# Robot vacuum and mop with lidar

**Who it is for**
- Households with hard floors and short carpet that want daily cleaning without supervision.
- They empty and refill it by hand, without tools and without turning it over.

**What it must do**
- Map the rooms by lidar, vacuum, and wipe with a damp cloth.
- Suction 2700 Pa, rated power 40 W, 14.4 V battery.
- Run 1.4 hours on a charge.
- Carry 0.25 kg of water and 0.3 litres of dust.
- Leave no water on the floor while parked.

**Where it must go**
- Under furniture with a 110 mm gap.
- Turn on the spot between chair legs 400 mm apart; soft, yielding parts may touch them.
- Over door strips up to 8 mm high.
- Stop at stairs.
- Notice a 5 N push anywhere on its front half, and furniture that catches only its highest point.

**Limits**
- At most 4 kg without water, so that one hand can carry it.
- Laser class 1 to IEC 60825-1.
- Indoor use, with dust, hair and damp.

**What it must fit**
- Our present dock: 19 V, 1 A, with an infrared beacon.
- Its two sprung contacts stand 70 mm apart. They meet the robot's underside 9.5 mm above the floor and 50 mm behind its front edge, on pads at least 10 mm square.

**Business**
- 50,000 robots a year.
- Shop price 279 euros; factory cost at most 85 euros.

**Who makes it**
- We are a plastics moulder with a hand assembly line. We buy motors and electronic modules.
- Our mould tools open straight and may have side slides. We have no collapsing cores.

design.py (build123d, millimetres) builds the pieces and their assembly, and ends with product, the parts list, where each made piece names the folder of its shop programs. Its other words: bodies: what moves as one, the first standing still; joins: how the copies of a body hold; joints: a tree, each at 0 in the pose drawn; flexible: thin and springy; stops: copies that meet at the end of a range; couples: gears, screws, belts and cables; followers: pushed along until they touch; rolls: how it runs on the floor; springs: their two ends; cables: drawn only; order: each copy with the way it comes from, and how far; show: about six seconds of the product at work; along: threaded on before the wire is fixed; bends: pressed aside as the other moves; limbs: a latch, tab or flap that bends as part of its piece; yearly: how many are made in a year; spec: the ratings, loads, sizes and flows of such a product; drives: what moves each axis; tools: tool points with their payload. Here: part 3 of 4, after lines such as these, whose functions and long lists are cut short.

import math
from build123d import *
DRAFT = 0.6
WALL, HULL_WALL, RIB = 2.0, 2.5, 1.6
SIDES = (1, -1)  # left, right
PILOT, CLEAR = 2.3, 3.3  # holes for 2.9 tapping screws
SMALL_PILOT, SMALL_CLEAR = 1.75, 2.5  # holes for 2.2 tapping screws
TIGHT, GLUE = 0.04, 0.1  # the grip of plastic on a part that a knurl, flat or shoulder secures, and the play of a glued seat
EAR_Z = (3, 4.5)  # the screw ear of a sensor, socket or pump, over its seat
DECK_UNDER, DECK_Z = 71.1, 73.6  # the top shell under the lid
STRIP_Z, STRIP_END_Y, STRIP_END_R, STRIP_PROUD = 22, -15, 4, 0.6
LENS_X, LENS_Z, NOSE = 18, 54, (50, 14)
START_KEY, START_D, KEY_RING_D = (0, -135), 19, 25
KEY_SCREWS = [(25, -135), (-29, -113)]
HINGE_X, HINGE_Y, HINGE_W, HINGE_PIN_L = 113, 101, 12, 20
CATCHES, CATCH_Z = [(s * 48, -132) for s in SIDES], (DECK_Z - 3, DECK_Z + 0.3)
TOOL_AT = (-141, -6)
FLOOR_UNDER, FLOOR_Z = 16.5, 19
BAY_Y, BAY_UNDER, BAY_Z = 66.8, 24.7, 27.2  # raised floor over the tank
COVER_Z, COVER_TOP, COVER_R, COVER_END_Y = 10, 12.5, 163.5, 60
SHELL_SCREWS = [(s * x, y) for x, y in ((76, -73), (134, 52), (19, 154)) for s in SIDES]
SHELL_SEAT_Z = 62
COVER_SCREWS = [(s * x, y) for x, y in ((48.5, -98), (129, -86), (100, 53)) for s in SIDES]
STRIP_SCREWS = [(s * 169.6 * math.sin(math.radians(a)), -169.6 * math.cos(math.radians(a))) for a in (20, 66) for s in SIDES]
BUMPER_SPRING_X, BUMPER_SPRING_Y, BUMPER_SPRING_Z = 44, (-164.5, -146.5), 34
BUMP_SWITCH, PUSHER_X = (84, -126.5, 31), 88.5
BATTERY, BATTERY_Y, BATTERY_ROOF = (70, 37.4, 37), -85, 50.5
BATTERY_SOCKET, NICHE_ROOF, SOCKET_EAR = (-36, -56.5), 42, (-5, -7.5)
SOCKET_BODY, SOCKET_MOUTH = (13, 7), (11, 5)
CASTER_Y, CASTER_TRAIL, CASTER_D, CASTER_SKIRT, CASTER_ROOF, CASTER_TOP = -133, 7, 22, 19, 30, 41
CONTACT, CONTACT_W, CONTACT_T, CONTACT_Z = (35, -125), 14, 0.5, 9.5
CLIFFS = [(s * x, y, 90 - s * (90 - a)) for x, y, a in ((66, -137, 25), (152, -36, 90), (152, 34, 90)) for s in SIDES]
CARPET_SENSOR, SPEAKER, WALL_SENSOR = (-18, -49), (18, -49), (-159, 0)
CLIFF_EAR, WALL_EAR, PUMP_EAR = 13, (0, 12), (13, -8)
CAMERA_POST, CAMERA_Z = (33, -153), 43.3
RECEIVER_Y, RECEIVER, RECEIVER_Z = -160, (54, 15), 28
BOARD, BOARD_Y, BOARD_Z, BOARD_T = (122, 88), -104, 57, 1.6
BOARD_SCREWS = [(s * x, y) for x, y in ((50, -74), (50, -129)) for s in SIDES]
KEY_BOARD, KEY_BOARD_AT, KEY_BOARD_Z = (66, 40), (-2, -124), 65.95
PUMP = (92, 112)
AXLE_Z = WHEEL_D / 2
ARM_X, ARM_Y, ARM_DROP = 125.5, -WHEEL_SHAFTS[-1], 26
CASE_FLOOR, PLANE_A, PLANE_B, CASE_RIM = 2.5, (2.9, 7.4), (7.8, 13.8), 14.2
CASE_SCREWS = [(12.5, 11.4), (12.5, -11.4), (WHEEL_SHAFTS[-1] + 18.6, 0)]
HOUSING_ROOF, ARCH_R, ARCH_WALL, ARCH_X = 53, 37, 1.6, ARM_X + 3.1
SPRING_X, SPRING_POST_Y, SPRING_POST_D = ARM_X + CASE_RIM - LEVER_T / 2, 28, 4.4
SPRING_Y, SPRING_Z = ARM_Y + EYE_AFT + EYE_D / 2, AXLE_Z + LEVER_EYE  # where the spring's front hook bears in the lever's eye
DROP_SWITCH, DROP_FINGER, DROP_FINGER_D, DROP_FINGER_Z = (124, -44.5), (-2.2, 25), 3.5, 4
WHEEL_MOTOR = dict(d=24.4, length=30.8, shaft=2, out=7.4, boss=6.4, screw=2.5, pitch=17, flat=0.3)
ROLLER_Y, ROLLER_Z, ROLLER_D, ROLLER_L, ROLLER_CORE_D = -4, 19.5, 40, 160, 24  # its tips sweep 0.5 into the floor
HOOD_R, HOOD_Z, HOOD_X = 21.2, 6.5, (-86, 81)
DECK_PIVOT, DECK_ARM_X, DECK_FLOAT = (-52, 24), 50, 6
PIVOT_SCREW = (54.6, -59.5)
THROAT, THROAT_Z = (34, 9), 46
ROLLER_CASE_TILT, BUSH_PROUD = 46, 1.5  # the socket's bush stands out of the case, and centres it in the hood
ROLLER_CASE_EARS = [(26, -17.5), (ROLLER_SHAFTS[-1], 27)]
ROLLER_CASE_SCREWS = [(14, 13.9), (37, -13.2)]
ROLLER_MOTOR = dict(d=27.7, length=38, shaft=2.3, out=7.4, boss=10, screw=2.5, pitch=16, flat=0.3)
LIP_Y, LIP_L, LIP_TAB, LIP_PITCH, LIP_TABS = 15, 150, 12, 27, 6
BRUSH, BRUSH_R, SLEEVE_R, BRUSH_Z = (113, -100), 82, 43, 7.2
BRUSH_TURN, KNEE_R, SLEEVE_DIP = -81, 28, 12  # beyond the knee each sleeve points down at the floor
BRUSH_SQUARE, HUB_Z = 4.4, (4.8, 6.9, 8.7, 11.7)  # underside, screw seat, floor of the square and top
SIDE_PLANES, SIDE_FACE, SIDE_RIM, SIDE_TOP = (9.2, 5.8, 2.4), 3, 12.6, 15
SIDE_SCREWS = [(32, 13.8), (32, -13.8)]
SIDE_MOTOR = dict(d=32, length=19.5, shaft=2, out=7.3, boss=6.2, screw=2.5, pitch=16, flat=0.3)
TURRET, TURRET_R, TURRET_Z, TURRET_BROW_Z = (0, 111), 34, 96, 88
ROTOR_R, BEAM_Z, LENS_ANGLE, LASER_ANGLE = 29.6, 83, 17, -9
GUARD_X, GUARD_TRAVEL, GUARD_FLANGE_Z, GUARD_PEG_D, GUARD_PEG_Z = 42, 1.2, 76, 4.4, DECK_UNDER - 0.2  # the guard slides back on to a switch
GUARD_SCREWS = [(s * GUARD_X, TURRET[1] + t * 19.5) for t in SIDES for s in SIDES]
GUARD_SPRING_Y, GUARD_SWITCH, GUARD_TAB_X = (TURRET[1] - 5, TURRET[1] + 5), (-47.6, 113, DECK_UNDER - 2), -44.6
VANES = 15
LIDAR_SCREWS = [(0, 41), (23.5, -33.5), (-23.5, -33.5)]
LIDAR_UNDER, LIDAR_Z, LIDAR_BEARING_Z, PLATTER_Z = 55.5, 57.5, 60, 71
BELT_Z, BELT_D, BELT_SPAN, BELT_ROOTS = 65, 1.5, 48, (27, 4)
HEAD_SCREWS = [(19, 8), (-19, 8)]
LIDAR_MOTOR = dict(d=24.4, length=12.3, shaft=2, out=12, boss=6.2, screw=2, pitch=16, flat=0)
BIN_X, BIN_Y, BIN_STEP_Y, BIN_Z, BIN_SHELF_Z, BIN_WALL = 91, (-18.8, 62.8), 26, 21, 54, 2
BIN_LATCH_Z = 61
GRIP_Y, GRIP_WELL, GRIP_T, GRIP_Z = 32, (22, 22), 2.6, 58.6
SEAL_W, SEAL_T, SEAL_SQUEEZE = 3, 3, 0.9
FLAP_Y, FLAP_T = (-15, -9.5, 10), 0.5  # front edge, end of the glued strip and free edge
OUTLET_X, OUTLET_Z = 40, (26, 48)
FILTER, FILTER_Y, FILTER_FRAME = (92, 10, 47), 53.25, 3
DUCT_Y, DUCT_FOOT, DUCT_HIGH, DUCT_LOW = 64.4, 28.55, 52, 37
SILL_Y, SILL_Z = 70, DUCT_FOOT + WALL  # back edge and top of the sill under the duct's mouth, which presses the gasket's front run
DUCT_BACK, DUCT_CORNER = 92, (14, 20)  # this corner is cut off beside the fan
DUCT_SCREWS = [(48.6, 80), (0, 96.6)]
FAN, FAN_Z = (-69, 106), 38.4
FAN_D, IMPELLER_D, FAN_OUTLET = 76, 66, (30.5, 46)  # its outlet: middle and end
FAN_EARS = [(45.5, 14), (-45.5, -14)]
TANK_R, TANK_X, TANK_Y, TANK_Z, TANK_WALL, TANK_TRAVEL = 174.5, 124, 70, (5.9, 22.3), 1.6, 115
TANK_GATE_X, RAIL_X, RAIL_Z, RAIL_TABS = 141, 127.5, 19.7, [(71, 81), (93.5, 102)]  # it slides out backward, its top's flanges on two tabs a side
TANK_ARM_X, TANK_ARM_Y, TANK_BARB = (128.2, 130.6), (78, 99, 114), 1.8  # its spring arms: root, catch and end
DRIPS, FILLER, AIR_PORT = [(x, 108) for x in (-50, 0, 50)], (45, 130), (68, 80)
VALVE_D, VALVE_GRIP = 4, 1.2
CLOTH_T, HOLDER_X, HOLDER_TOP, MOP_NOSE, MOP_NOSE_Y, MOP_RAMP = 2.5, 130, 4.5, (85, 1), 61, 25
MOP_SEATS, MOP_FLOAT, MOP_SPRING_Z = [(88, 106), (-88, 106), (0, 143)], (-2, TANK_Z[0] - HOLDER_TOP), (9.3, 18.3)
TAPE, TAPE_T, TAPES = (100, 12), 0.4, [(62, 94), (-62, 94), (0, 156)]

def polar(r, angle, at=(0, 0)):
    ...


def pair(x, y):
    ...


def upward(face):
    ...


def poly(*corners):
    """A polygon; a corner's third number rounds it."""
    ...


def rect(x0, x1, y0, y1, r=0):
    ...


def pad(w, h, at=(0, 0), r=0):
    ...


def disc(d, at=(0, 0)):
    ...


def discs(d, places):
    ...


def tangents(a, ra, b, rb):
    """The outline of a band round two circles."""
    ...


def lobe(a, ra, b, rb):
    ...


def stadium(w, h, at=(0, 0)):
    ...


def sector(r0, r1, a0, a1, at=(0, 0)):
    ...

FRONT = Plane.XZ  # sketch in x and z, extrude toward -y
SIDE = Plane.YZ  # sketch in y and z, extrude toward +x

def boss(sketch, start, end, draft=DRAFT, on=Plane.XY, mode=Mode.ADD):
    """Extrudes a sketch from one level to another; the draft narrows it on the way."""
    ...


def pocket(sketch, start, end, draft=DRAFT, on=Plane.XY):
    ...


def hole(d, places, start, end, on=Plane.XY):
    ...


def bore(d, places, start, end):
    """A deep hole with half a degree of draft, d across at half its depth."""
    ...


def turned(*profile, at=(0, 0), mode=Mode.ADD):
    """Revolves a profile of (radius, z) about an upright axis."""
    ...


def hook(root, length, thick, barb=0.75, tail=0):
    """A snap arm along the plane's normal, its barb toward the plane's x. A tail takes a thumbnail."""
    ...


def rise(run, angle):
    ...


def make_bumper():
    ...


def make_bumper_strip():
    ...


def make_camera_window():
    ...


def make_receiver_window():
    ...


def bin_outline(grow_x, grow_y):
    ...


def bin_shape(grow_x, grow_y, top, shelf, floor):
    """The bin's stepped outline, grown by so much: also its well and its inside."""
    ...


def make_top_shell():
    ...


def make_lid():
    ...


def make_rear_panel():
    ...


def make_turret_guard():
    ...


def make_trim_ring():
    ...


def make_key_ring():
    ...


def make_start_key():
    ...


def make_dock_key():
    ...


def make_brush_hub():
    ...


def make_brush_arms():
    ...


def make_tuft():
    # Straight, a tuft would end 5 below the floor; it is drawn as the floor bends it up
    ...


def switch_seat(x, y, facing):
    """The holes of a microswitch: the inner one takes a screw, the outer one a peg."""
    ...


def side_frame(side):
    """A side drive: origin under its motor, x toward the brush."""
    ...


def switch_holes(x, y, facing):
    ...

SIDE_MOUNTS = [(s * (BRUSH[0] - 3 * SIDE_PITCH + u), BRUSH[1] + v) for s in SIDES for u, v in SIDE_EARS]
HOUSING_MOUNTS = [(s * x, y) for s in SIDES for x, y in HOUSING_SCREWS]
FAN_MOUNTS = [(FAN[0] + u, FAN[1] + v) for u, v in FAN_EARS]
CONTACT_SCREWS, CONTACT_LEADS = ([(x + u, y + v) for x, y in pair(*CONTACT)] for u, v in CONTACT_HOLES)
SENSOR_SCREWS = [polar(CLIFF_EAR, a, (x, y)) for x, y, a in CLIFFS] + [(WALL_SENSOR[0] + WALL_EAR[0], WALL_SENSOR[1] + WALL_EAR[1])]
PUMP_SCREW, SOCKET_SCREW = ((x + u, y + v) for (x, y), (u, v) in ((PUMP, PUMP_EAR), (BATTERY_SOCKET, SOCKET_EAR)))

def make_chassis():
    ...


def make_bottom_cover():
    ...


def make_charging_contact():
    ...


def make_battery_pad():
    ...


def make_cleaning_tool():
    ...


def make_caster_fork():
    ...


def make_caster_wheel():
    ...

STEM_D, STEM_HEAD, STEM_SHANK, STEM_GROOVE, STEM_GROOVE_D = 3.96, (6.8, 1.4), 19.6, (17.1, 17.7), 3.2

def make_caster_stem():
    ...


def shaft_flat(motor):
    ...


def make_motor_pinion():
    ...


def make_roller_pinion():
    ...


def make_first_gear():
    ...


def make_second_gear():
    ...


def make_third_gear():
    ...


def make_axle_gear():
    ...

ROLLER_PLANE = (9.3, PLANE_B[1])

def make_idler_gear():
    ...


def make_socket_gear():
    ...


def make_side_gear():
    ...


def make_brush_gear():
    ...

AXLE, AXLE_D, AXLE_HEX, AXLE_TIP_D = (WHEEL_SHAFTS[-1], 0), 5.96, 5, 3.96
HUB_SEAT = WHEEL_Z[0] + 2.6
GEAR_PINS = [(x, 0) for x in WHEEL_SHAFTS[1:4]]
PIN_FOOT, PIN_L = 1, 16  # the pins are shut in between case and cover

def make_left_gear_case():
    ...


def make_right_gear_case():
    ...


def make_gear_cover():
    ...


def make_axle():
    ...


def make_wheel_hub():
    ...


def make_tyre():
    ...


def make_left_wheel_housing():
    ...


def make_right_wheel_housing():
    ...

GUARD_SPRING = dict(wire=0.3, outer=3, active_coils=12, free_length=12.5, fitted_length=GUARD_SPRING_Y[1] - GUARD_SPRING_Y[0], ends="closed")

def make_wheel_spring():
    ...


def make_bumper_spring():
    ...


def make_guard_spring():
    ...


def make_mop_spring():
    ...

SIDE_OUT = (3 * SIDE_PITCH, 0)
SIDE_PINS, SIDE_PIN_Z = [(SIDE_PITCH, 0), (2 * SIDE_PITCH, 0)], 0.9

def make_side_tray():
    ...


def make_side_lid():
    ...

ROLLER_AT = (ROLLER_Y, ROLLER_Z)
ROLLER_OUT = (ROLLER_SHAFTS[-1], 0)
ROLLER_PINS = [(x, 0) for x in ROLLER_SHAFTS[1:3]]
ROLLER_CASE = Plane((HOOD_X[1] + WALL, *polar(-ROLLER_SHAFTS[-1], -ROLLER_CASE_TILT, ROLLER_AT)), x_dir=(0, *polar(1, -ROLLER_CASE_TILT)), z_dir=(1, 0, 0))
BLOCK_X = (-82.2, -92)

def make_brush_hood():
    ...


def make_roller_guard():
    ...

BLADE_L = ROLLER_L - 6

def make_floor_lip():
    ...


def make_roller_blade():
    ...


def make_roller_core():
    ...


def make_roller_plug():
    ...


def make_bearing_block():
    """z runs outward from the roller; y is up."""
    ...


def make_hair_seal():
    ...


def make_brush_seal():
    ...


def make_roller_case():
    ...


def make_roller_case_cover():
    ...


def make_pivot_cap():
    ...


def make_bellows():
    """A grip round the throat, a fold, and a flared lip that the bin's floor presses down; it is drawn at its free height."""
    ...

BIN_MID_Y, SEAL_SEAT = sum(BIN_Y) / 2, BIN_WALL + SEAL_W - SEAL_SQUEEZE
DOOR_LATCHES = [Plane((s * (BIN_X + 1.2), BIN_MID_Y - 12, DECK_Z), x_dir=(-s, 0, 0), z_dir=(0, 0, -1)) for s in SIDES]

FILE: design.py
def make_bin():
    floor = BIN_Z + BIN_WALL
    x, front = FILTER[0] / 2 + 0.2, FILTER_Y - FILTER[1] / 2
    with BuildPart() as part:
        add(bin_shape(0, 0, DECK_Z, BIN_SHELF_Z, BIN_Z))
        chamfer(part.faces().sort_by(Axis.Z)[0].edges(), 1.2)  # it leads the bin past the outlet gasket
        boss(pad(2 * BIN_X + 2.1, 7, (0, DOOR_LATCHES[0].origin.Y)), DECK_Z, BIN_LATCH_Z)
        add(bin_shape(-BIN_WALL, -BIN_WALL, DECK_Z, BIN_SHELF_Z + BIN_WALL, floor), mode=Mode.SUBTRACT)
        pocket(bin_outline(0.6 - BIN_WALL, 0.6 - BIN_WALL), DECK_Z, DECK_Z - 0.9, 38)  # it leads the door's seal in
        pocket(pad(2 * THROAT[0] - 3, 2 * THROAT[1] - 3, r=4.5), BIN_SHELF_Z, BIN_SHELF_Z + BIN_WALL)
        for s in SIDES:  # channels hold the filter against its gasket
            corners = [(x - 3, front - 2.3), (x + 2.3, front - 2.3), (x + 2.3, 61.9), (x, 61.9), (x, front), (x - 3, front)]
            boss(poly(*((s * u, v) for u, v in corners)), floor, 70, 0.55)
        pocket(rect(-OUTLET_X, OUTLET_X, *OUTLET_Z, 3), -BIN_Y[1], -59.5, 1, FRONT)
    return part.part


def bin_inset(inset):
    return bin_outline(-inset, -inset)


def make_door_seal():
    with BuildPart() as part:
        boss(bin_inset(SEAL_SEAT - SEAL_W) - bin_inset(SEAL_SEAT), 0, SEAL_T, 0)
    return part.part


def make_bin_flap():
    with BuildPart() as part:  # the air lifts it, and it lies down on the inlet when the fan stops
        boss(rect(-THROAT[0] - 1, THROAT[0] + 1, FLAP_Y[0], FLAP_Y[2], 3), 0, FLAP_T, 0)
    return part.part


def make_bin_door():
    wells = [pad(*GRIP_WELL, at, 6) for at in pair((GRIP_WELL[0] + GRIP_T) / 2, GRIP_Y)]
    top, lean = DECK_Z + BIN_WALL, FILTER[2] * math.tan(math.radians(DRAFT))
    front = FILTER_Y - FILTER[1] / 2 + lean
    with BuildPart() as part:
        boss([bin_inset(0), pad(2 * BIN_X + 5.6, 13, (0, DOOR_LATCHES[0].origin.Y), 1)], DECK_Z, top, 0)
        boss(bin_inset(SEAL_SEAT) - bin_inset(SEAL_SEAT + 1.2), DECK_Z, DECK_Z - SEAL_T, 0)  # the seal lies round this lip
        boss(pad(FILTER[0] - 8, 1.4, (0, FILTER_Y + lean - 1)), DECK_Z, BIN_Z + BIN_WALL + FILTER[2] + 0.1)  # it holds the filter down
        boss([rect(s * 35, s * 41, front - 2.1, front + 0.03) for s in SIDES], DECK_Z, 66)  # these press its upper edge back
        pocket(poly((front + 0.1, 69.2), (front - 1, 65.9), (front + 0.1, 65.9)), -42, 42, 0, SIDE)
        boss([pad(GRIP_WELL[0] + 3.2, GRIP_WELL[1] + 3.2, at, 7.6) for at in pair((GRIP_WELL[0] + GRIP_T) / 2, GRIP_Y)], DECK_Z, GRIP_Z - 1.6)  # wells for finger and thumb
        pocket(wells, top, GRIP_Z)
        for root in DOOR_LATCHES:
            hook(root, DECK_Z - BIN_LATCH_Z + 0.05, 1.4, tail=4)
    return part.part


def duct_branch(inset):
    return lobe((-30, 84), 15.5 - inset, FAN, 24 - inset)


def duct_box(inset, r):
    x, front, back, (across, along) = OUTLET_X + 4 - inset, SILL_Y - WALL + inset, DUCT_BACK - inset, DUCT_CORNER
    return poly((-x, front, r / 2), (x, front, r / 2), (x, back, r), (across - x - inset / 2, back, r), (-x, back - along + inset * 0.7))


def duct_mouth(mode):
    return boss(rect(-OUTLET_X, OUTLET_X, SILL_Z, OUTLET_Z[1], 3), 1 - DUCT_Y, -SILL_Y - 0.7, 1, FRONT, mode)


def make_duct_gasket():
    outside = rect(-OUTLET_X - 5, OUTLET_X + 5, DUCT_Y + 1.8, DUCT_BACK + 1, 1) + duct_branch(-1) + discs(12, DUCT_SCREWS)
    with BuildPart() as part:
        boss(outside - rect(-OUTLET_X - 0.5, OUTLET_X + 0.5, BAY_Y + 3.5, DUCT_BACK - 3, 1) - duct_branch(WALL + 1) - discs(6.8, DUCT_SCREWS), 0, 2, 0)
    return part.part


def make_duct():
    with BuildPart() as part:
        boss(duct_box(0, 2), DUCT_FOOT, DUCT_HIGH)
        boss(rect(-OUTLET_X - WALL, OUTLET_X + WALL, DUCT_Y + 0.8, SILL_Y), DUCT_FOOT, OUTLET_Z[1] + WALL)  # the neck, whose floor is the sill
        boss(duct_branch(0), DUCT_FOOT, DUCT_LOW)
        boss(rect(-OUTLET_X - 7, OUTLET_X + 7, DUCT_Y - 0.15, DUCT_Y + 2.2), BAY_Z - 5.6, DUCT_HIGH)
        boss(discs(10.6, DUCT_SCREWS), DUCT_FOOT, BAY_Z + 8)
        pocket(duct_box(WALL, 1), DUCT_FOOT, DUCT_HIGH - WALL)
        pocket(duct_branch(WALL), DUCT_FOOT, DUCT_LOW - WALL)
        pocket(discs(6.8, DUCT_SCREWS), DUCT_FOOT, BAY_Z + 6)
        hole(CLEAR, DUCT_SCREWS, BAY_Z + 6, BAY_Z + 8)
        hole(28, [FAN], DUCT_LOW - WALL, DUCT_LOW)
        duct_mouth(Mode.SUBTRACT)
    return part.part


def make_outlet_gasket():
    high = OUTLET_Z[1] - OUTLET_Z[0]
    with BuildPart() as part:
        boss(pad(2 * OUTLET_X + 8, high + 7.6, r=5) - pad(2 * OUTLET_X, high, r=3), 0, 3, 0)
    return part.part


def make_fan_gasket():
    with BuildPart() as part:
        boss(disc(42) - disc(28), 0, 2, 0)
    return part.part


# ======== Tank and mop ========
TANK_TOP = TANK_Z[1] + WALL
PLUG_Z = TANK_TOP - 1.8  # the filler is sunk, so that its plug passes under the chassis


def tank_outline(inset, half=TANK_X, front=TANK_Y):
    r, x, y = TANK_R - inset, half - inset, front + inset
    corner = math.sqrt(r * r - x * x)
    face = Face(Wire([*Wire.make_polygon([(-x, corner), (-x, y), (x, y), (x, corner)], close=False).edges(), Edge.make_three_point_arc((x, corner), (0, r), (-x, corner))]))
    return upward(face.fillet_2d(4.5 - inset, face.vertices()))


def under_nose(lift):
    """What lies under the mop holder's ramp, raised by so much."""
    y, z = MOP_NOSE[0] + 5, MOP_NOSE[1] + lift - rise(5, MOP_RAMP)
    return boss(poly((y, z), (y - 32, z + rise(32, MOP_RAMP)), (y - 32, -5), (y, -5)), -140, 140, 0, SIDE, Mode.PRIVATE)


def tank_blank():
    (inner, outer), (root, catch, end) = TANK_ARM_X, TANK_ARM_Y
    arm = [(TANK_X - 1, root - 4), (outer, root - 4, 2), (outer, catch - 6), (outer + TANK_BARB, catch - 1), (outer + TANK_BARB, catch), (outer, catch),
           (outer, end - 10), (outer + 1, end - 9), (outer + 1, end), (inner, end + 3), (inner, root, 1.5), (TANK_X - 1, root)]
    with BuildPart() as blank:
        boss(tank_outline(0), *TANK_Z)
        for s in SIDES:  # 6 N on the pad at each arm's end frees its barb
            boss(poly(*((s * u, *v) for u, *v in arm)), TANK_Z[0], FLOOR_UNDER - 0.5)
    return blank.part


def make_tank():
    (low, high), floor, lift = TANK_Z, TANK_Z[0] + TANK_WALL, WALL + MOP_FLOAT[1] + 0.2
    with BuildPart() as water:
        boss(tank_outline(TANK_WALL), high, floor)
        add(under_nose(lift + 1.8), mode=Mode.SUBTRACT)
    with BuildPart() as part:
        add(tank_blank())
        add([water.part, under_nose(lift)], mode=Mode.SUBTRACT)
        boss([pad(1.4, 44, (x, 118)) for x in (-70, -22, 22, 70)], floor, high)  # baffles
        boss(discs(14.8, MOP_SEATS), floor, MOP_SPRING_Z[1] + TANK_WALL)  # sockets for the mop's springs, each round a post that guides the holder
        pocket(discs(11.6, MOP_SEATS), low, MOP_SPRING_Z[1])
        boss(discs(5, MOP_SEATS), MOP_SPRING_Z[1], low)
        bore(SMALL_PILOT, MOP_SEATS, low, low + 9)
        hole(7, DRIPS, low + VALVE_GRIP, floor)
        hole(VALVE_D, DRIPS, low, floor)
    return part.part


def make_tank_top():
    low = TANK_Z[1]
    with BuildPart() as part:
        boss([tank_outline(0.17), rect(-RAIL_X, RAIL_X, TANK_Y + 0.17, RAIL_TABS[1][1] + 4, 3)], low, TANK_TOP, 0)
        boss(tank_outline(TANK_WALL + 0.1) - tank_outline(TANK_WALL + 1.3), low, low - 1.5, 0)  # the tongue locates it; the weld's ridge is drawn as melted
        boss(disc(33, FILLER), low, PLUG_Z - WALL, 0)
        hole(29, [FILLER], PLUG_Z, TANK_TOP)
        hole(14, [FILLER], PLUG_Z - WALL, PLUG_Z)
        hole(7, [AIR_PORT], low + VALVE_GRIP, TANK_TOP)
        hole(VALVE_D, [AIR_PORT], low, TANK_TOP)
        pocket(poly((TANK_Y, TANK_TOP - 0.8), (TANK_Y + 3.5, TANK_TOP + 0.1), (TANK_Y, TANK_TOP + 0.1)), AIR_PORT[0] - 7, AIR_PORT[0] + 7, 0, SIDE)  # it lifts the hose socket's lip
    return part.part


def make_tank_plug():
    with BuildPart() as part:
        turned((0, 1.6), (9.5, 1.6), (9.5, 0), (7.25, 0), (7.25, -WALL), (7.6, -2.4), (6.5, -4), (5.4, -4), (5.5, 0), (0, 0))
    return part.part


def make_mop_holder():
    (y, z), roof = MOP_NOSE, TANK_Z[0] - MOP_FLOAT[0]
    tip, knee = z + rise(y - MOP_NOSE_Y, MOP_RAMP), y - rise(HOLDER_TOP - WALL - z, 90 - MOP_RAMP)
    with BuildPart() as part:
        boss(tank_outline(0, HOLDER_X, knee), CLOTH_T, HOLDER_TOP, 0)
        # the ramp starts above the belly, and its heel shields the cloth's edge
        boss(poly((y, z), (MOP_NOSE_Y, tip), (MOP_NOSE_Y, tip + WALL), (knee, HOLDER_TOP), (y + 1.5, HOLDER_TOP), (y + 1.5, z)), -HOLDER_X, HOLDER_X, 0, SIDE)
        boss(discs(10.6, MOP_SEATS), HOLDER_TOP, MOP_SPRING_Z[0])  # the springs stand on these cups; lifted, they hang on the screws' heads
        pocket(discs(7.8, MOP_SEATS), CLOTH_T, roof)
        hole(5.3, MOP_SEATS, roof, MOP_SPRING_Z[0])
        pocket([pad(TAPE[0] + 0.6, TAPE[1] + 0.6, at) for at in TAPES], CLOTH_T, CLOTH_T + 2 * TAPE_T, 0)
        hole(8, DRIPS, CLOTH_T, HOLDER_TOP)
    return part.part


def make_mop_cloth():
    with BuildPart() as part:
        boss(tank_outline(0.5, HOLDER_X, MOP_NOSE[0] + 1.5), 0, CLOTH_T, 0)
    return part.part


# ======== Lidar: origin on the turret's axis ========
PULLEY, PULLEY_Z = (BELT_SPAN, 0), (BELT_Z - 3.5, BELT_Z + 2.5)
PULLEY_D, PULLEY_GROOVE, PULLEY_BORE = 10, 1.8, 2.05


def make_lidar_base():
    with BuildPart() as part:  # the 6805 bearing is bonded to base and rotor, centred in a jig
        boss([disc(66), lobe((0, 0), 22, PULLEY, 14)] + [lobe((0, 0), 12, at, 4.2) for at in LIDAR_SCREWS], LIDAR_UNDER, LIDAR_Z, 0)
        boss(disc(28.2), LIDAR_Z, LIDAR_BEARING_Z, 0)
        turned((0, LIDAR_BEARING_Z), (12.39, LIDAR_BEARING_Z), (12.31, LIDAR_BEARING_Z + 6.6), (12, LIDAR_BEARING_Z + 7), (0, LIDAR_BEARING_Z + 7))
        pocket(disc(21.2), LIDAR_BEARING_Z + 7, LIDAR_Z)
        hole(8, [(0, 0)], LIDAR_UNDER, LIDAR_Z)
        hole(CLEAR, LIDAR_SCREWS, LIDAR_UNDER, LIDAR_Z)
        hole(LIDAR_MOTOR["boss"] + 0.2, [PULLEY], LIDAR_UNDER, LIDAR_Z)
        hole(2.3, [(BELT_SPAN, s * LIDAR_MOTOR["pitch"] / 2) for s in SIDES], LIDAR_UNDER, LIDAR_Z)
    return part.part


def make_lidar_rotor():
    under, seat, root, pitch = PLATTER_Z - WALL, LIDAR_BEARING_Z + 7, BELT_ROOTS[0], 360 / VANES
    with BuildPart() as part:
        turned((3, under), (17.1, under), (17.2, seat), (18.62, seat), (18.7, LIDAR_BEARING_Z + 0.3), (18.95, LIDAR_BEARING_Z), (20.4, LIDAR_BEARING_Z), (20.6, under), (25.1, under),
               (25.3, 61), (root + 0.9, 61), (root + 0.9, BELT_Z - 1.3), (root, BELT_Z - 0.5), (root, BELT_Z + 0.5), (root + 0.9, BELT_Z + 1.3), (root + 0.9, under),
               (ROTOR_R - 1.5, under), (ROTOR_R - 1.5, PLATTER_Z), (3, PLATTER_Z))
        boss([sector(25.4, 26.5, k * pitch, (k + (0.5 if k else 0.25)) * pitch) for k in range(VANES)], 61, 58.7, 0)  # vanes for the light gate; the narrow one is the scan's zero
        boss(discs(4.8, HEAD_SCREWS), PLATTER_Z, PLATTER_Z + 5.5)
        bore(SMALL_PILOT, HEAD_SCREWS, PLATTER_Z + 5.5, PLATTER_Z)
    return part.part


def beam(angle):
    """A plane square to a ray of the lidar, that many degrees left of ahead."""
    return Plane((0, 0, BEAM_Z), x_dir=(*polar(1, angle), 0), z_dir=(*polar(1, angle - 90), 0))


def hood_drum():
    with BuildPart() as drum_:
        turned((0, PLATTER_Z - WALL), (ROTOR_R, PLATTER_Z - WALL), (ROTOR_R - 0.25, 91.4, 1.5), (0, 91.4))
    return drum_.part


def make_lidar_hood():
    seat = ROTOR_R - 1.5 + GLUE / 2
    with BuildPart() as part:
        add(hood_drum())
        turned((0, PLATTER_Z - WALL), (seat, PLATTER_Z - WALL), (seat, PLATTER_Z), (seat - 0.3, PLATTER_Z), (seat - 0.5, 89.8), (0, 89.8), mode=Mode.SUBTRACT)
        for angle, d in ((LENS_ANGLE, 10.6), (LASER_ANGLE, 5.4)):
            pocket(lobe((0, -20), d / 2 + 0.3, (0, 0), d / 2), 24, 32, 0, beam(angle))
    return part.part


def make_lidar_pulley():
    r, mid, high = PULLEY_D / 2, BELT_Z - PULLEY_Z[0], PULLEY_Z[1] - PULLEY_Z[0]
    with BuildPart() as part:
        turned((PULLEY_BORE / 2, 0), (r, 0), (r, mid - PULLEY_GROOVE / 2), (BELT_ROOTS[1], mid - PULLEY_GROOVE / 2), (BELT_ROOTS[1], mid + PULLEY_GROOVE / 2), (r, mid + PULLEY_GROOVE / 2),
               (r, high - 0.3), (r - 0.3, high), (PULLEY_BORE / 2, high))
    return part.part


# ======== Boards ========
BOARD_CORNER = 10


def board(outline, holes, d):
    with BuildPart() as part:
        boss(outline, 0, BOARD_T, 0)
        if holes:
            hole(d, holes, 0, BOARD_T)
    return part.part


def main_board_corners():
    x, y, c = BOARD[0] / 2, BOARD[1] / 2, BOARD_CORNER
    return [(x, y), (-x, y), (-x, c - y), (c - x, -y), (x - c, -y), (x, c - y)]


MAIN_HOLES = [(x, y - BOARD_Y) for x, y in BOARD_SCREWS]
KEY_HOLES = [(x - KEY_BOARD_AT[0], y - KEY_BOARD_AT[1]) for x, y in KEY_SCREWS]


def make_main_board():
    return board(poly(*main_board_corners()), MAIN_HOLES, 3.2)


def make_key_board():
    return board(pad(*KEY_BOARD), KEY_HOLES, 2.7)


def make_receiver_board():
    return board(pad(*RECEIVER), [], 0)


def screw(d, length, head, high, point):
    with BuildPart() as part:
        turned((0, -length), (d * (0.1 if point else 0.38), -length), (d / 2, d * (0.8 if point else 0.12) - length), (d / 2, 0), (head / 2, 0), (head / 2, high * 0.5), (head * 0.32, high), (0, high))
        pocket([pad(head * 0.5, head * 0.12), pad(head * 0.12, head * 0.5)], high, high * 0.5, 0)
    return part.part


def tapping(d, length):
    return screw(d, length, {1.8: 3.4, 2.2: 4.2, 2.9: 5.5}[d], {1.8: 1.49, 2.2: 1.83, 2.9: 2.41}[d], True)


WASHER_HEADS = {2.2: dict(head=4.2, high=1.6, washer=7, thick=0.6, pitch=0.8), 2.9: dict(head=5.5, high=2.4, washer=8, thick=0.8, pitch=1.1)}


def washer_head(d, length):
    size = WASHER_HEADS[d]
    with BuildPart() as part:
        add(screw(d, length, size["head"], size["high"], True))
        boss(disc(size["washer"]), 0, size["thick"], 0)
    return part.part


def dowel(d, length):
    with BuildPart() as part:
        turned((0, 0), (0.4 * d, 0), (d / 2, d / 10), (d / 2, length - d / 10), (0.4 * d, length), (0, length))
    return part.part


def tube(bore, outside, length):
    with BuildPart() as part:
        boss(disc(outside) - disc(bore) if bore else disc(outside), 0, length, 0)
    return part.part


def grip_ring():
    with BuildPart() as part:
        revolve(FRONT.location * disc(0.4, (2.07, 0.2)), Axis.Z, 305)
    return part.part


def motor_can(motor):
    r, length, bore = motor["d"] / 2, motor["length"], motor["shaft"] / 2 + 0.03
    with BuildPart() as part:
        turned((bore, 1.6), (motor["boss"] / 2, 1.6), (motor["boss"] / 2, 0), (r, 0, 0.8), (r, -length, 0.6), (4, -length), (4, -length - 1), (bore, -length - 1),
               (bore, 2 - length), (r - 3, 2 - length), (r - 3, -3.6), (bore, -3.6))
        hole(motor["screw"], [(0, s * motor["pitch"] / 2) for s in SIDES], 0, -3.4)
    return part.part


def motor_rotor(motor, tail=0):
    r, length, shaft = motor["d"] / 2 - 3.4, motor["length"], motor["shaft"] / 2
    with BuildPart() as part:
        turned((0, motor["out"]), (shaft - 0.2, motor["out"]), (shaft, motor["out"] - 0.2), (shaft, -3.7), (r, -3.7), (r, 2.1 - length), (shaft, 2.1 - length), (shaft, -length - 0.8 - tail), (0, -length - 0.8 - tail))
        if motor["flat"]:
            pocket(shaft_flat(motor), motor["out"], PLANE_A[0] - 0.1, 0)
    return part.part


def encoder_board():
    with BuildPart() as part:
        boss(disc(23) - disc(8.2), 0, -1.2, 0)
        boss([pad(1.6, 3, polar(8.4, a)) for a in (0, 90)] + [pad(3.4, 9, (-9, 0))], -1.2, -4.4, 0)
    return part.part


SWITCH_T, LEVER_PIVOT, LEVER_FREE, LEVER_READY = 5.8, (-5.3, 3.65), 15, 11  # the contact changes over at 7 degrees


def switch_body():
    with BuildPart() as part:
        boss(pad(12.8, 6.5), 0, SWITCH_T, 0)
        hole(2, switch_holes(0, 0, 1), 0, SWITCH_T)
        boss([pad(0.9, 1.8, (x, -4.1)) for x in (-5, 5)], 2.7, 3.1, 0)
    return part.part


def switch_lever():
    with BuildPart() as part:
        boss([disc(0.8), rect(0, 13.2, 0.1, 0.4)], 1, SWITCH_T - 1, 0)
    return part.part


def screw_ear(root, at):
    boss(lobe(root, 3, at, 2.8), *EAR_Z, 0)
    hole(SMALL_CLEAR, [at], *EAR_Z)


def cliff_sensor():
    with BuildPart() as part:
        boss(pad(16, 7, r=1.5), COVER_Z + 0.5 - FLOOR_Z, 0, 0)
        boss(pad(18, 8.6, r=1), 0, 3, 0)
        boss(pad(8, 4), 3, 7, 0)
        screw_ear((8, 0), (CLIFF_EAR, 0))
        hole(4.5, pair(4, 0), COVER_Z + 0.5 - FLOOR_Z, COVER_Z + 1.5 - FLOOR_Z)
    return part.part


def carpet_sensor():
    with BuildPart() as part:
        turned((0, COVER_Z + 0.5 - FLOOR_Z), (6, COVER_Z + 0.5 - FLOOR_Z), (6, 0), (7.5, 0), (7.5, 2), (3, 2), (3, 5), (0, 5))
    return part.part


def wall_sensor():
    with BuildPart() as part:
        boss(pad(8, 16), 0, 14, 0)
        screw_ear((0, 7), WALL_EAR)
        boss(discs(4, pair(3.5, 27 - FLOOR_Z)), -4, -5.5, 0, SIDE)
    return part.part


def speaker():
    with BuildPart() as part:
        turned((0, -1.6), (8.6, -0.4), (8.6, 0), (10, 0), (10, -3.4), (6, -3.4), (6, -5.6), (0, -5.6))
    return part.part

def battery():
    length, wide, high = BATTERY
    with BuildPart() as part:
        boss(pad(wide, high, (0, high / 2), 9.2), -length / 2, length / 2, 0, SIDE)
    return part.part


def battery_socket():
    with BuildPart() as part:
        boss(pad(*SOCKET_BODY), -8, EAR_Z[1], 0)
        boss(pad(SOCKET_BODY[0] + 2, SOCKET_BODY[1] + 2), 0, EAR_Z[0], 0)
        screw_ear((-3, -2), SOCKET_EAR)
        pocket(pad(*SOCKET_MOUTH), -8, -2, 0)
    return part.part


def battery_plug():
    with BuildPart() as part:
        boss(pad(SOCKET_MOUTH[0] + TIGHT, SOCKET_MOUTH[1] + TIGHT), -8, -2, 0)
        boss(pad(*SOCKET_BODY, r=0.8), -8, -16, 0)
    return part.part


def air_pump():
    with BuildPart() as part:
        boss(pad(18, 28), 0, 16, 0)
        screw_ear((8, PUMP_EAR[1]), PUMP_EAR)
        boss(disc(12, (0, 9.5)), 14, 28, 0, FRONT)
        boss(disc(3, (0, 9.5)) - disc(1.4, (0, 9.5)), -14, -19, 0, FRONT)
    return part.part


def hose_socket():
    with BuildPart() as part:  # its lip presses on the tank's top, round the air valve
        turned((4, -3.3), (4.8, -3.3), (4.7, -1.5), (4.1, -1.5), (4.1, 0), (5.5, 0), (5.5, 1.5), (3.2, 1.5), (3.2, 6.5), (1, 6.5), (1, 1), (2.6, -1))
    return part.part


def slit_valve():
    r = VALVE_D / 2 + 0.1
    with BuildPart() as part:  # it opens downward at 1 kPa, seven times the tank's head; its slit is drawn open, as a bore
        turned((0.6, -1.3), (1.6, -1.3), (r + 0.4, 0), (r, 0), (r, VALVE_GRIP), (3.3, VALVE_GRIP), (3.3, VALVE_GRIP + 0.6), (1.2, VALVE_GRIP + 0.6), (1.2, 0))
    return part.part


def tape():
    with BuildPart() as part:
        boss(pad(*TAPE), 0, TAPE_T, 0)
    return part.part


def hepa_filter():
    wide, thick, high = FILTER
    with BuildPart() as part:
        boss(pad(wide, thick), 0, high, 0)
        for s in SIDES:  # pleats in their frame
            pocket([poly((x - 2.4, s * 5.1), (x, -s * 3.5), (x + 2.4, s * 5.1)) for x in (-39 + 6 * k + 3 * (s > 0) for k in range(14 - (s > 0)))], FILTER_FRAME, high - FILTER_FRAME, 0)
        add(filter_mesh(), mode=Mode.SUBTRACT)
    return part.part


def filter_mesh():
    wide, thick, high = FILTER
    with BuildPart() as part:  # it keeps fluff off the pleats; drawn as a sheet
        boss(pad(wide - 2 * FILTER_FRAME, high - 2 * FILTER_FRAME, (0, high / 2)), thick / 2, thick / 2 - 0.3, 0, FRONT)
    return part.part


def filter_gasket():
    wide, thick, high = FILTER
    with BuildPart() as part:
        boss(pad(wide, high, (0, high / 2)) - pad(wide - 2 * FILTER_FRAME, high - 2 * FILTER_FRAME, (0, high / 2)), -thick / 2, -thick / 2 - 3, 0, FRONT)
    return part.part


def blower_case():
    x, end = FAN_OUTLET
    with BuildPart() as part:
        boss([disc(FAN_D, (1.5, 1.5)), rect(x - 9, x + 9, 0, end)], 0, 15, 0)
        boss([lobe(at, 4.4, (at[0] * 0.6, at[1] * 0.6), 6) for at in FAN_EARS], 1.6, 3.6, 0)
        turned((0, 15), (19, 15), (18, 21, 2), (0, 21))
        boss(pad(22, 26, r=2), 21, 22.2, 0)
        boss(pad(9, 5, (0, -9)), 22.2, 25.5, 0)
        pocket([disc(FAN_D - 3, (1.5, 1.5)), rect(x - 7.5, x + 7.5, 0, end + 1)], 1.5, 13.5, 0)
        hole(26, [(0, 0)], 0, 2)
        hole(28, [(0, 0)], 13, 19)
        hole(3.06, [(0, 0)], 18, 22.2)
        hole(5.6, FAN_EARS, 1, 4)
    return part.part


def blower_impeller():
    r = IMPELLER_D / 2
    with BuildPart() as part:
        boss(disc(IMPELLER_D) - disc(25), 2, 3, 0)
        boss([poly(polar(13, a), polar(23, a - 28), polar(r - 0.4, a - 44), polar(r - 0.4, a - 46), polar(22.5, a - 31), polar(12.6, a - 4.5)) for a in range(0, 360, 40)], 3, 11.5, 0)
        turned((0, 8), (4, 9), (8, 11.5), (r, 11.5), (r, 12.7), (13.5, 12.7), (13.5, 18.9), (1.5, 18.9), (1.5, 22.2), (0, 22.2))
    return part.part


def fan_mount():
    with BuildPart() as part:
        turned((2, 0), (4, 0), (4, 1.5), (2.8, 1.5), (2.8, 3.5), (4, 3.5), (4, 5), (2, 5))
    return part.part


NOSE_Y = -166


def camera():
    with BuildPart() as part:
        boss(rect(-28, 28, -162.5, -155), CAMERA_Z, 2 * LENS_Z - CAMERA_Z, 0)
        boss([lobe(at, 3.8, (at[0] * 0.75, -158), 3) for at in pair(*CAMERA_POST)], CAMERA_Z, CAMERA_Z + 2, 0)
        boss(stadium(*NOSE, (0, LENS_Z)), 162.5, -NOSE_Y, 0, FRONT)
        pocket(stadium(NOSE[0] - 2, NOSE[1] - 2, (0, LENS_Z)), -NOSE_Y, -NOSE_Y - 0.4, 0, FRONT)
        pocket(discs(8, pair(LENS_X, LENS_Z)) + [pad(5, 8, at) for at in pair(8, LENS_Z)], -NOSE_Y, -NOSE_Y - 2, 0, FRONT)
        hole(CLEAR, pair(*CAMERA_POST), CAMERA_Z, CAMERA_Z + 2)
    return part.part


def camera_lens():
    with BuildPart() as part:
        turned((0, 0), (4, 0), (4, 1.8), (3, 1.8), (2.4, 1), (1.4, 1.7), (0, 1.9))
    return part.part


def camera_lamp():
    with BuildPart() as part:
        boss(pad(5, 8), 0, 1, 0)
        boss([pad(3.4, 2.4, (0, v)) for v in (-2, 2)], 1, 1.6, 0)
    return part.part


def lidar_head():
    with BuildPart() as part:
        boss([rect(-14, 14, -18, 14, 2), sector(14, 27.4, LASER_ANGLE - 100, LENS_ANGLE - 74)], PLATTER_Z, 88.5, 0)
        boss(pad(45, 6, (0, HEAD_SCREWS[0][1]), 2.9), PLATTER_Z + 5.5, PLATTER_Z + 7, 0)
        hole(SMALL_CLEAR, HEAD_SCREWS, PLATTER_Z, 80)
        boss(disc(4.8) - disc(2), 26, 29, 0, beam(LASER_ANGLE))
        boss(disc(10), 26, 27.6, 0, beam(LENS_ANGLE))
    return part.part


def lidar_lens():
    with BuildPart() as part:
        turned((0, 27.6), (4.9, 27.6), (4.9, 28.2), (2.6, 29.1, 6), (0, 29.2))
    return part.part


def light_gate():
    with BuildPart() as part:
        boss(poly((22, 0), (29.8, 0), (29.8, 3.1), (27.3, 3.1), (27.3, 0.7), (24.6, 0.7), (24.6, 3.1), (22, 3.1)), -2, 2, 0, FRONT)
    return part.part


def belt():
    path = tangents((0, 0), BELT_ROOTS[0] + BELT_D / 2, PULLEY, BELT_ROOTS[1] + BELT_D / 2)
    with BuildPart() as part:
        sweep(Plane(path @ 0, z_dir=path % 0).location * disc(BELT_D), path)
    return part.part


def bristle_row():
    """Nylon tufts in a V on their backing, along x."""
    r, half, twist, tufts = ROLLER_CORE_D / 2 + 0.03, BLADE_L / 2, 56, 14
    with BuildPart() as part:
        for s in SIDES:
            foot = SIDE.location * sector(r, r + 1.4, -twist / 2 - 9, -twist / 2 + 9)
            add(Solid.extrude_linear_with_rotation(foot, (0, 0, 0), (s * half, 0, 0), s * twist))
        for k in range(-tufts, tufts):
            x = (k + 0.5) * half / tufts
            ray = Plane((x, 0, 0), z_dir=(0, *polar(1, twist * (abs(x) / half - 0.5))))
            add(Solid.make_cone(1.2, 2, ROLLER_D / 2 - r - 0.7, ray.offset(r + 0.6)))
    return part.part


# ======== Places ========
HOME, FLIP = Location(), Rot(180, 0, 0)
ARMS = [Plane((s * ARM_X, ARM_Y, AXLE_Z), x_dir=(0, 1, 0), z_dir=(s, 0, 0)).location for s in SIDES]
DRIVES = [side_frame(s) for s in SIDES]
BRUSHES = [Pos(s * BRUSH[0], BRUSH[1]) * Rot(0, 0, BRUSH_TURN) for s in SIDES]
CASE = ROLLER_CASE.location
ROLLER = Pos(0, *ROLLER_AT) * Rot(-ROLLER_CASE_TILT, 0, 0)
IDLE_END = Plane((BLOCK_X[0], *ROLLER_AT), x_dir=(0, -1, 0), z_dir=(-1, 0, 0)).location
LIDAR = Pos(*TURRET)
BLOWER = Pos(*FAN, FAN_Z)
CASTER = Pos(0, CASTER_Y)
FILTER_SEAT = Pos(0, FILTER_Y, BIN_Z + BIN_WALL + 0.05) * Rot(-DRAFT, 0, 0)  # parallel to the bin's wall
ALONG_X, ALONG_Y, AHEAD = Rot(0, 90, 0), Rot(-90, 0, 0), Rot(90, 0, 0)
STEM_Z = 24
SWITCH_SEATS = [BUMP_SWITCH, (*DROP_SWITCH, HOUSING_ROOF + WALL)]  # all levers face ahead
SWITCHES = [at for x, y, z in SWITCH_SEATS for at in (Pos(x, y, z + SWITCH_T) * FLIP, Pos(-x, y, z) * Rot(0, 0, 180))] + [Pos(*GUARD_SWITCH) * FLIP]
LEVERS = [at * Pos(*LEVER_PIVOT) * Rot(0, 0, a) for at, a in zip(SWITCHES, [LEVER_FREE] * 4 + [LEVER_READY])]
GUARD_SPRING_Z = DECK_Z + GUARD_SPRING["outer"] / 2
BATTERY_Z, SOCKET_Z = BATTERY_ROOF - BATTERY[2], NICHE_ROOF + WALL
SWITCH_SCREWS = [Pos(*switch_seat(s * x, y, -1)[0], z + SWITCH_T) for x, y, z in SWITCH_SEATS for s in SIDES] + [Pos(*switch_seat(*GUARD_SWITCH[:2], -1)[0], GUARD_SWITCH[2] - SWITCH_T) * FLIP]


def spots(places, z, turn=HOME, frames=(HOME,)):
    return [frame * Pos(x, y, z) * turn for frame in frames for x, y in places]


def motor_screws(motor, z, frames):
    return spots([(0, s * motor["pitch"] / 2) for s in SIDES], z, HOME, frames)


if __name__ == "__main__":
    small, long_small, usual, fan_screw = tapping(2.2, 6.5), tapping(2.2, 9.5), tapping(2.9, 9.5), washer_head(2.9, 13)
    m25, m2 = screw(2.5, 5, 5, 2.1, False), screw(2, 4, 4, 1.6, False)
    gear_pin, side_pin, pivot_pin, hinge_pin = dowel(2, PIN_L), dowel(2, 14), dowel(4, 12), dowel(2.5, HINGE_PIN_L)
    wheel_can, wheel_rotor, side_can, side_rotor = motor_can(WHEEL_MOTOR), motor_rotor(WHEEL_MOTOR, 5), motor_can(SIDE_MOTOR), motor_rotor(SIDE_MOTOR)
    motor_pinion, first_gear, second_gear, third_gear, axle_gear = make_motor_pinion(), make_first_gear(), make_second_gear(), make_third_gear(), make_axle_gear()
    gear_cover, axle, wheel_hub, tyre, wheel_spring = make_gear_cover(), make_axle(), make_wheel_hub(), make_tyre(), make_wheel_spring()
    side_tray, side_lid, side_gear, brush_gear = make_side_tray(), make_side_lid(), make_side_gear(), make_brush_gear()
    brush_hub, brush_arms, tuft, brush_seal = make_brush_hub(), make_brush_arms(), make_tuft(), make_brush_seal()
    contact, bumper_spring, pivot_cap, blade, bristles = make_charging_contact(), make_bumper_spring(), make_pivot_cap(), make_roller_blade(), bristle_row()
    switch, lever, cliff, encoder, mount, lens, lamp = switch_body(), switch_lever(), cliff_sensor(), encoder_board(), fan_mount(), camera_lens(), camera_lamp()
    inner_bush, outer_bush, magnet_disc, magnet = tube(6.02, 9, 6), tube(4.02, 7, 3), tube(2, 13, 2), tube(0, 6, 2)
    valve, strip, mop_spring, mop_screw, guard_spring, guard_screw = slit_valve(), tape(), make_mop_spring(), washer_head(2.2, 6.5), make_guard_spring(), washer_head(2.2, 4.5)
    switch_screw, hub_screw, sleeve = tapping(1.8, 10), screw(3, 6, 5.6, 2.4, False), tube(3.1, 4, 5)
    assembly = Compound(children=[
        HOME * make_chassis(),  # Chassis-1
        HOME * make_bottom_cover(),  # Bottom cover-1
        *[at * usual for at in spots(COVER_SCREWS, FLOOR_UNDER - WALL, FLIP)],  # Cover screw
        HOME * make_top_shell(),  # Top shell-1
        *[at * usual for at in spots(SHELL_SCREWS, SHELL_SEAT_Z + WALL)],  # Shell screw
        HOME * make_lid(),  # Lid-1
        *[Pos(s * HINGE_X - HINGE_PIN_L / 2, HINGE_Y, DECK_Z) * ALONG_X * hinge_pin for s in SIDES],  # Hinge pin
        *[Pos(*at, z) * magnet for z in CATCH_Z for at in CATCHES],  # Catch magnet
        HOME * make_rear_panel(),  # Rear panel-1
        Pos(*TOOL_AT, DECK_Z) * make_cleaning_tool(),  # Cleaning tool-1
        HOME * make_start_key(),  # Start key-1
        HOME * make_dock_key(),  # Dock key-1
        Pos(*START_KEY) * make_key_ring(),  # Key ring-1
        Pos(*KEY_BOARD_AT, KEY_BOARD_Z) * make_key_board(),  # Key board-1
        *[at * long_small for at in spots(KEY_SCREWS, KEY_BOARD_Z, FLIP)],  # Key screw
        HOME * make_bumper(),  # Bumper-1
        HOME * make_bumper_strip(),  # Bumper strip-1
        *[at * long_small for at in spots(STRIP_SCREWS, STRIP_Z - 3.5, FLIP)],  # Strip screw
        HOME * make_camera_window(),  # Camera window-1
        HOME * make_receiver_window(),  # Receiver window-1
        *[Pos(s * BUMPER_SPRING_X, BUMPER_SPRING_Y[0], BUMPER_SPRING_Z) * ALONG_Y * bumper_spring for s in SIDES],  # Bumper spring
        *[at * switch for at in SWITCHES],  # Microswitch
        *[at * lever for at in LEVERS],  # Switch lever
        *[at * switch_screw for at in SWITCH_SCREWS],  # Switch screw
        HOME * camera(),  # Camera-1
        *[Pos(s * LENS_X, NOSE_Y + 2, LENS_Z) * AHEAD * lens for s in SIDES],  # Camera lens
        *[Pos(s * 8, NOSE_Y + 2, LENS_Z) * AHEAD * lamp for s in SIDES],  # Camera lamp
        *[at * usual for at in spots(pair(*CAMERA_POST), CAMERA_Z + 2)],  # Camera screw
        Pos(0, RECEIVER_Y + BOARD_T, RECEIVER_Z + RECEIVER[1] / 2) * AHEAD * make_receiver_board(),  # Receiver board-1
        Pos(0, BOARD_Y, BOARD_Z) * make_main_board(),  # Main board-1
        *[at * usual for at in spots(BOARD_SCREWS, BOARD_Z + BOARD_T)],  # Board screw
        Pos(0, BATTERY_Y, BATTERY_Z) * battery(),  # Battery-1
        Pos(*BATTERY_SOCKET, SOCKET_Z) * battery_socket(),  # Battery socket-1
        Pos(*BATTERY_SOCKET, SOCKET_Z) * battery_plug(),  # Battery plug-1
        Pos(*SOCKET_SCREW, SOCKET_Z + EAR_Z[1]) * small,  # Socket screw-1
        Pos(0, BATTERY_Y, COVER_TOP) * make_battery_pad(),  # Battery pad-1
        *[at * contact for at in spots(pair(*CONTACT), CONTACT_Z)],  # Charging contact
        *[at * small for at in spots(CONTACT_SCREWS, FLOOR_UNDER - CONTACT_T, FLIP)],  # Contact screw
        *[Pos(x, y, FLOOR_Z) * Rot(0, 0, a) * cliff for x, y, a in CLIFFS],  # Cliff sensor
        Pos(*CARPET_SENSOR, FLOOR_Z) * carpet_sensor(),  # Carpet sensor-1
        Pos(*WALL_SENSOR, FLOOR_Z) * wall_sensor(),  # Wall sensor-1
        *[at * small for at in spots(SENSOR_SCREWS, FLOOR_Z + EAR_Z[1])],  # Sensor screw
        Pos(*SPEAKER, FLOOR_Z) * FLIP * speaker(),  # Speaker-1
        CASTER * make_caster_fork(),  # Caster fork-1
        CASTER * Pos(0, 0, STEM_Z) * make_caster_stem(),  # Caster stem-1
        CASTER * Pos(0, 0, STEM_Z + STEM_GROOVE[0] + 0.05) * grip_ring(),  # Caster clip-1
        CASTER * Pos(-10, CASTER_TRAIL, CASTER_D / 2) * ALONG_X * dowel(3, 20),  # Caster pin-1
        CASTER * Pos(0, CASTER_TRAIL, CASTER_D / 2) * ALONG_X * make_caster_wheel(),  # Caster wheel-1
        HOME * make_left_wheel_housing(),  # Left wheel housing-1
        HOME * make_right_wheel_housing(),  # Right wheel housing-1
        *[at * usual for at in spots(HOUSING_MOUNTS, AXLE_Z + 2.4)],  # Housing screw
        *[Pos(s * SPRING_X, SPRING_Y, SPRING_Z) * ALONG_Y * wheel_spring for s in SIDES],  # Wheel spring
        ARMS[0] * make_left_gear_case(),  # Left gear case-1
        ARMS[1] * make_right_gear_case(),  # Right gear case-1
        *[at * gear_cover for at in ARMS],  # Gear cover
        *[at * small for at in spots(CASE_SCREWS, CASE_RIM + WALL, HOME, ARMS)],  # Gear cover screw
        *[at * Pos(0, 0, 10.5) * pivot_pin for at in ARMS],  # Pivot pin
        *[at * wheel_can for at in ARMS],  # Wheel motor
        *[at * wheel_rotor for at in ARMS],  # Wheel motor rotor
        *[at * Pos(0, 0, -WHEEL_MOTOR["length"]) * encoder for at in ARMS],  # Encoder board
        *[at * Pos(0, 0, -WHEEL_MOTOR["length"] - 5) * magnet_disc for at in ARMS],  # Encoder magnet
        *[at * gear_pin for at in spots(GEAR_PINS, PIN_FOOT, HOME, ARMS) + spots(ROLLER_PINS, PIN_FOOT, HOME, [CASE])],  # Gear pin
        *[at * Pos(0, 0, PLANE_A[0]) * motor_pinion for at in ARMS + [d * Pos(0, 0, SIDE_TOP) * FLIP for d in DRIVES]],  # Motor pinion
        *[at * first_gear for at in spots(GEAR_PINS[:1], PLANE_A[0], HOME, ARMS)],  # First gear
        *[at * second_gear for at in spots(GEAR_PINS[1:2], PLANE_B[1], FLIP, ARMS) + spots(ROLLER_PINS[:1], PLANE_A[0], HOME, [CASE])],  # Second gear
        *[at * third_gear for at in spots(GEAR_PINS[2:], PLANE_A[0], HOME, ARMS)],  # Third gear
        *[at * axle_gear for at in spots([AXLE], PLANE_B[1], FLIP, ARMS)],  # Axle gear
        *[at * axle for at in spots([AXLE], 0, HOME, ARMS)],  # Axle
        *[at * inner_bush for at in spots([AXLE], -7, HOME, ARMS)],  # Inner bush
        *[at * outer_bush for at in spots([AXLE], CASE_RIM, HOME, ARMS)],  # Outer bush
        *[at * wheel_hub for at in spots([AXLE], 0, HOME, ARMS)],  # Wheel hub
        *[at * hub_screw for at in spots([AXLE], HUB_SEAT, FLIP, ARMS)],  # Hub screw
        *[at * tyre for at in spots([AXLE], 0, HOME, ARMS)],  # Tyre
        *[at * side_tray for at in DRIVES],  # Side tray
        *[at * side_lid for at in DRIVES],  # Side lid
        *[at * long_small for at in spots(SIDE_SCREWS, SIDE_TOP, HOME, DRIVES)],  # Side lid screw
        *[at * usual for at in spots(SIDE_MOUNTS, FLOOR_Z + SIDE_RIM)],  # Side drive screw
        *[at * Pos(0, 0, SIDE_TOP) * FLIP * side_can for at in DRIVES],  # Side motor
        *[at * Pos(0, 0, SIDE_TOP) * FLIP * side_rotor for at in DRIVES],  # Side motor rotor
        *[at * side_pin for at in spots(SIDE_PINS + [SIDE_OUT], SIDE_PIN_Z, HOME, DRIVES)],  # Side pin
        *[d * Pos(*at, z + SIDE_FACE) * FLIP * side_gear for d in DRIVES for at, z in zip(SIDE_PINS, SIDE_PLANES)],  # Side gear
        *[d * Pos(*SIDE_OUT) * Rot(0, 0, BRUSH_TURN) * brush_gear for d in DRIVES],  # Brush gear
        *[at * brush_hub for at in BRUSHES],  # Brush hub
        *[at * Pos(0, 0, HUB_Z[3]) * brush_seal for at in BRUSHES],  # Brush seal
        *[at * brush_arms for at in BRUSHES],  # Brush arms
        *[at * Rot(0, 0, a) * tuft for at in BRUSHES for a in (0, 120, 240)],  # Tuft
        *[at * Pos(0, 0, HUB_Z[1]) * FLIP * long_small for at in BRUSHES],  # Brush screw
        HOME * make_brush_hood(),  # Brush hood-1
        HOME * make_bellows(),  # Bellows-1
        *[at * pivot_cap for at in spots(pair(*PIVOT_SCREW), DECK_PIVOT[1])],  # Pivot cap
        *[at * usual for at in spots(pair(*PIVOT_SCREW), DECK_PIVOT[1] + 2.6)],  # Pivot screw
        HOME * make_roller_guard(),  # Roller guard-1
        Pos(0, LIP_Y, HOOD_Z) * make_floor_lip(),  # Floor lip-1
        CASE * make_roller_case(),  # Roller case-1
        CASE * make_roller_case_cover(),  # Roller case cover-1
        *[at * small for at in spots(ROLLER_CASE_SCREWS, CASE_RIM + WALL, HOME, [CASE]) + spots(ROLLER_CASE_EARS, WALL, HOME, [CASE])],  # Roller case screw
        CASE * motor_can(ROLLER_MOTOR),  # Roller motor-1
        CASE * motor_rotor(ROLLER_MOTOR),  # Roller motor rotor-1
        *[at * m25 for at in motor_screws(WHEEL_MOTOR, CASE_FLOOR, ARMS) + motor_screws(ROLLER_MOTOR, CASE_FLOOR, [CASE])
          + motor_screws(SIDE_MOTOR, SIDE_TOP - SIDE_RIM, [d * Pos(0, 0, SIDE_TOP) * FLIP for d in DRIVES])],  # Motor screw
        CASE * Pos(0, 0, PLANE_A[0]) * make_roller_pinion(),  # Roller pinion-1
        CASE * Pos(*ROLLER_PINS[1], ROLLER_PLANE[0]) * make_idler_gear(),  # Idler gear-1
        CASE * Pos(*ROLLER_OUT) * make_socket_gear(),  # Socket gear-1
        CASE * Pos(*ROLLER_OUT, -BUSH_PROUD) * tube(12.02, 15, 6),  # Socket bush-1
        ROLLER * make_roller_core(),  # Roller core-1
        *[ROLLER * Rot(a, 0, 0) * blade for a in (0, 180)],  # Roller blade
        *[ROLLER * Rot(a, 0, 0) * bristles for a in (0, 180)],  # Bristle row
        ROLLER * Pos(-ROLLER_L / 2 - 1, 0, 0) * ALONG_X * make_roller_plug(),  # Roller plug-1
        IDLE_END * Pos(0, 0, -9.6) * dowel(3, 14),  # Roller pin-1
        IDLE_END * Pos(0, 0, -1.2) * make_hair_seal(),  # Hair seal-1
        IDLE_END * Pos(0, 0, 0.3) * tube(3, 4.3, 3),  # Roller bearing inner-1
        IDLE_END * Pos(0, 0, 0.3) * tube(4.36, 7, 3),  # Roller bearing outer-1
        IDLE_END * make_bearing_block(),  # Bearing block-1
        HOME * make_bin(),  # Bin-1
        HOME * make_bin_door(),  # Bin door-1
        Pos(0, 0, DECK_Z - SEAL_T) * make_door_seal(),  # Door seal-1
        Pos(0, 0, BIN_SHELF_Z + BIN_WALL) * make_bin_flap(),  # Bin flap-1
        FILTER_SEAT * hepa_filter(),  # Filter-1
        FILTER_SEAT * filter_mesh(),  # Filter mesh-1
        FILTER_SEAT * filter_gasket(),  # Filter gasket-1
        HOME * make_duct(),  # Duct-1
        Pos(0, 0, BAY_Z) * make_duct_gasket(),  # Duct gasket-1
        *[at * usual for at in spots(DUCT_SCREWS, BAY_Z + 8)],  # Duct screw
        Pos(0, DUCT_Y, sum(OUTLET_Z) / 2) * AHEAD * make_outlet_gasket(),  # Outlet gasket-1
        Pos(*FAN, DUCT_LOW) * make_fan_gasket(),  # Fan gasket-1
        BLOWER * blower_case(),  # Fan-1
        BLOWER * blower_impeller(),  # Fan impeller-1
        *[at * mount for at in spots(FAN_MOUNTS, FAN_Z + 0.1)],  # Fan mount
        *[at * sleeve for at in spots(FAN_MOUNTS, FAN_Z + 0.1)],  # Fan sleeve
        *[at * fan_screw for at in spots(FAN_MOUNTS, FAN_Z + 5.1)],  # Fan screw
        Pos(*PUMP, BAY_Z) * air_pump(),  # Pump-1
        Pos(*PUMP_SCREW, BAY_Z + EAR_Z[1]) * small,  # Pump screw-1
        Pos(*AIR_PORT, BAY_Z) * hose_socket(),  # Hose socket-1
        HOME * make_tank(),  # Tank-1
        HOME * make_tank_top(),  # Tank top-1
        Pos(*FILLER, PLUG_Z) * make_tank_plug(),  # Tank plug-1
        HOME * make_mop_holder(),  # Mop holder-1
        *[at * valve for at in spots(DRIPS, TANK_Z[0]) + spots([AIR_PORT], TANK_Z[1])],  # Tank valve
        *[at * mop_spring for at in spots(MOP_SEATS, MOP_SPRING_Z[0])],  # Mop spring
        *[at * mop_screw for at in spots(MOP_SEATS, TANK_Z[0], FLIP)],  # Mop screw
        *[at * strip for at in spots(TAPES, CLOTH_T + TAPE_T)],  # Hook tape
        *[at * strip for at in spots(TAPES, CLOTH_T)],  # Loop tape
        HOME * make_mop_cloth(),  # Mop cloth-1
        LIDAR * make_turret_guard(),  # Turret guard-1
        *[at * guard_screw for at in spots(GUARD_SCREWS, GUARD_PEG_Z, FLIP)],  # Guard screw
        *[at * guard_spring for at in spots(pair(GUARD_X, GUARD_SPRING_Y[0]), GUARD_SPRING_Z, ALONG_Y)],  # Guard spring
        LIDAR * make_trim_ring(),  # Trim ring-1
        LIDAR * make_lidar_base(),  # Lidar base-1
        *[at * usual for at in spots(LIDAR_SCREWS, LIDAR_UNDER, FLIP, [LIDAR])],  # Lidar screw
        LIDAR * Pos(0, 0, LIDAR_BEARING_Z) * tube(25, 28.8, 7),  # Lidar bearing inner-1
        LIDAR * Pos(0, 0, LIDAR_BEARING_Z) * tube(28.86, 37, 7),  # Lidar bearing outer-1
        LIDAR * Pos(0, 0, LIDAR_Z) * tube(8, 20.6, 9.5),  # Stator coil-1
        LIDAR * Pos(0, 0, PLATTER_Z - WALL - 1.5) * tube(8, 20.6, 1.5),  # Rotor coil-1
        LIDAR * Rot(0, 0, 180) * Pos(0, 0, LIDAR_Z) * light_gate(),  # Light gate-1
        LIDAR * make_lidar_rotor(),  # Lidar rotor-1
        LIDAR * lidar_head(),  # Lidar head-1
        LIDAR * beam(LENS_ANGLE).location * lidar_lens(),  # Lidar lens-1
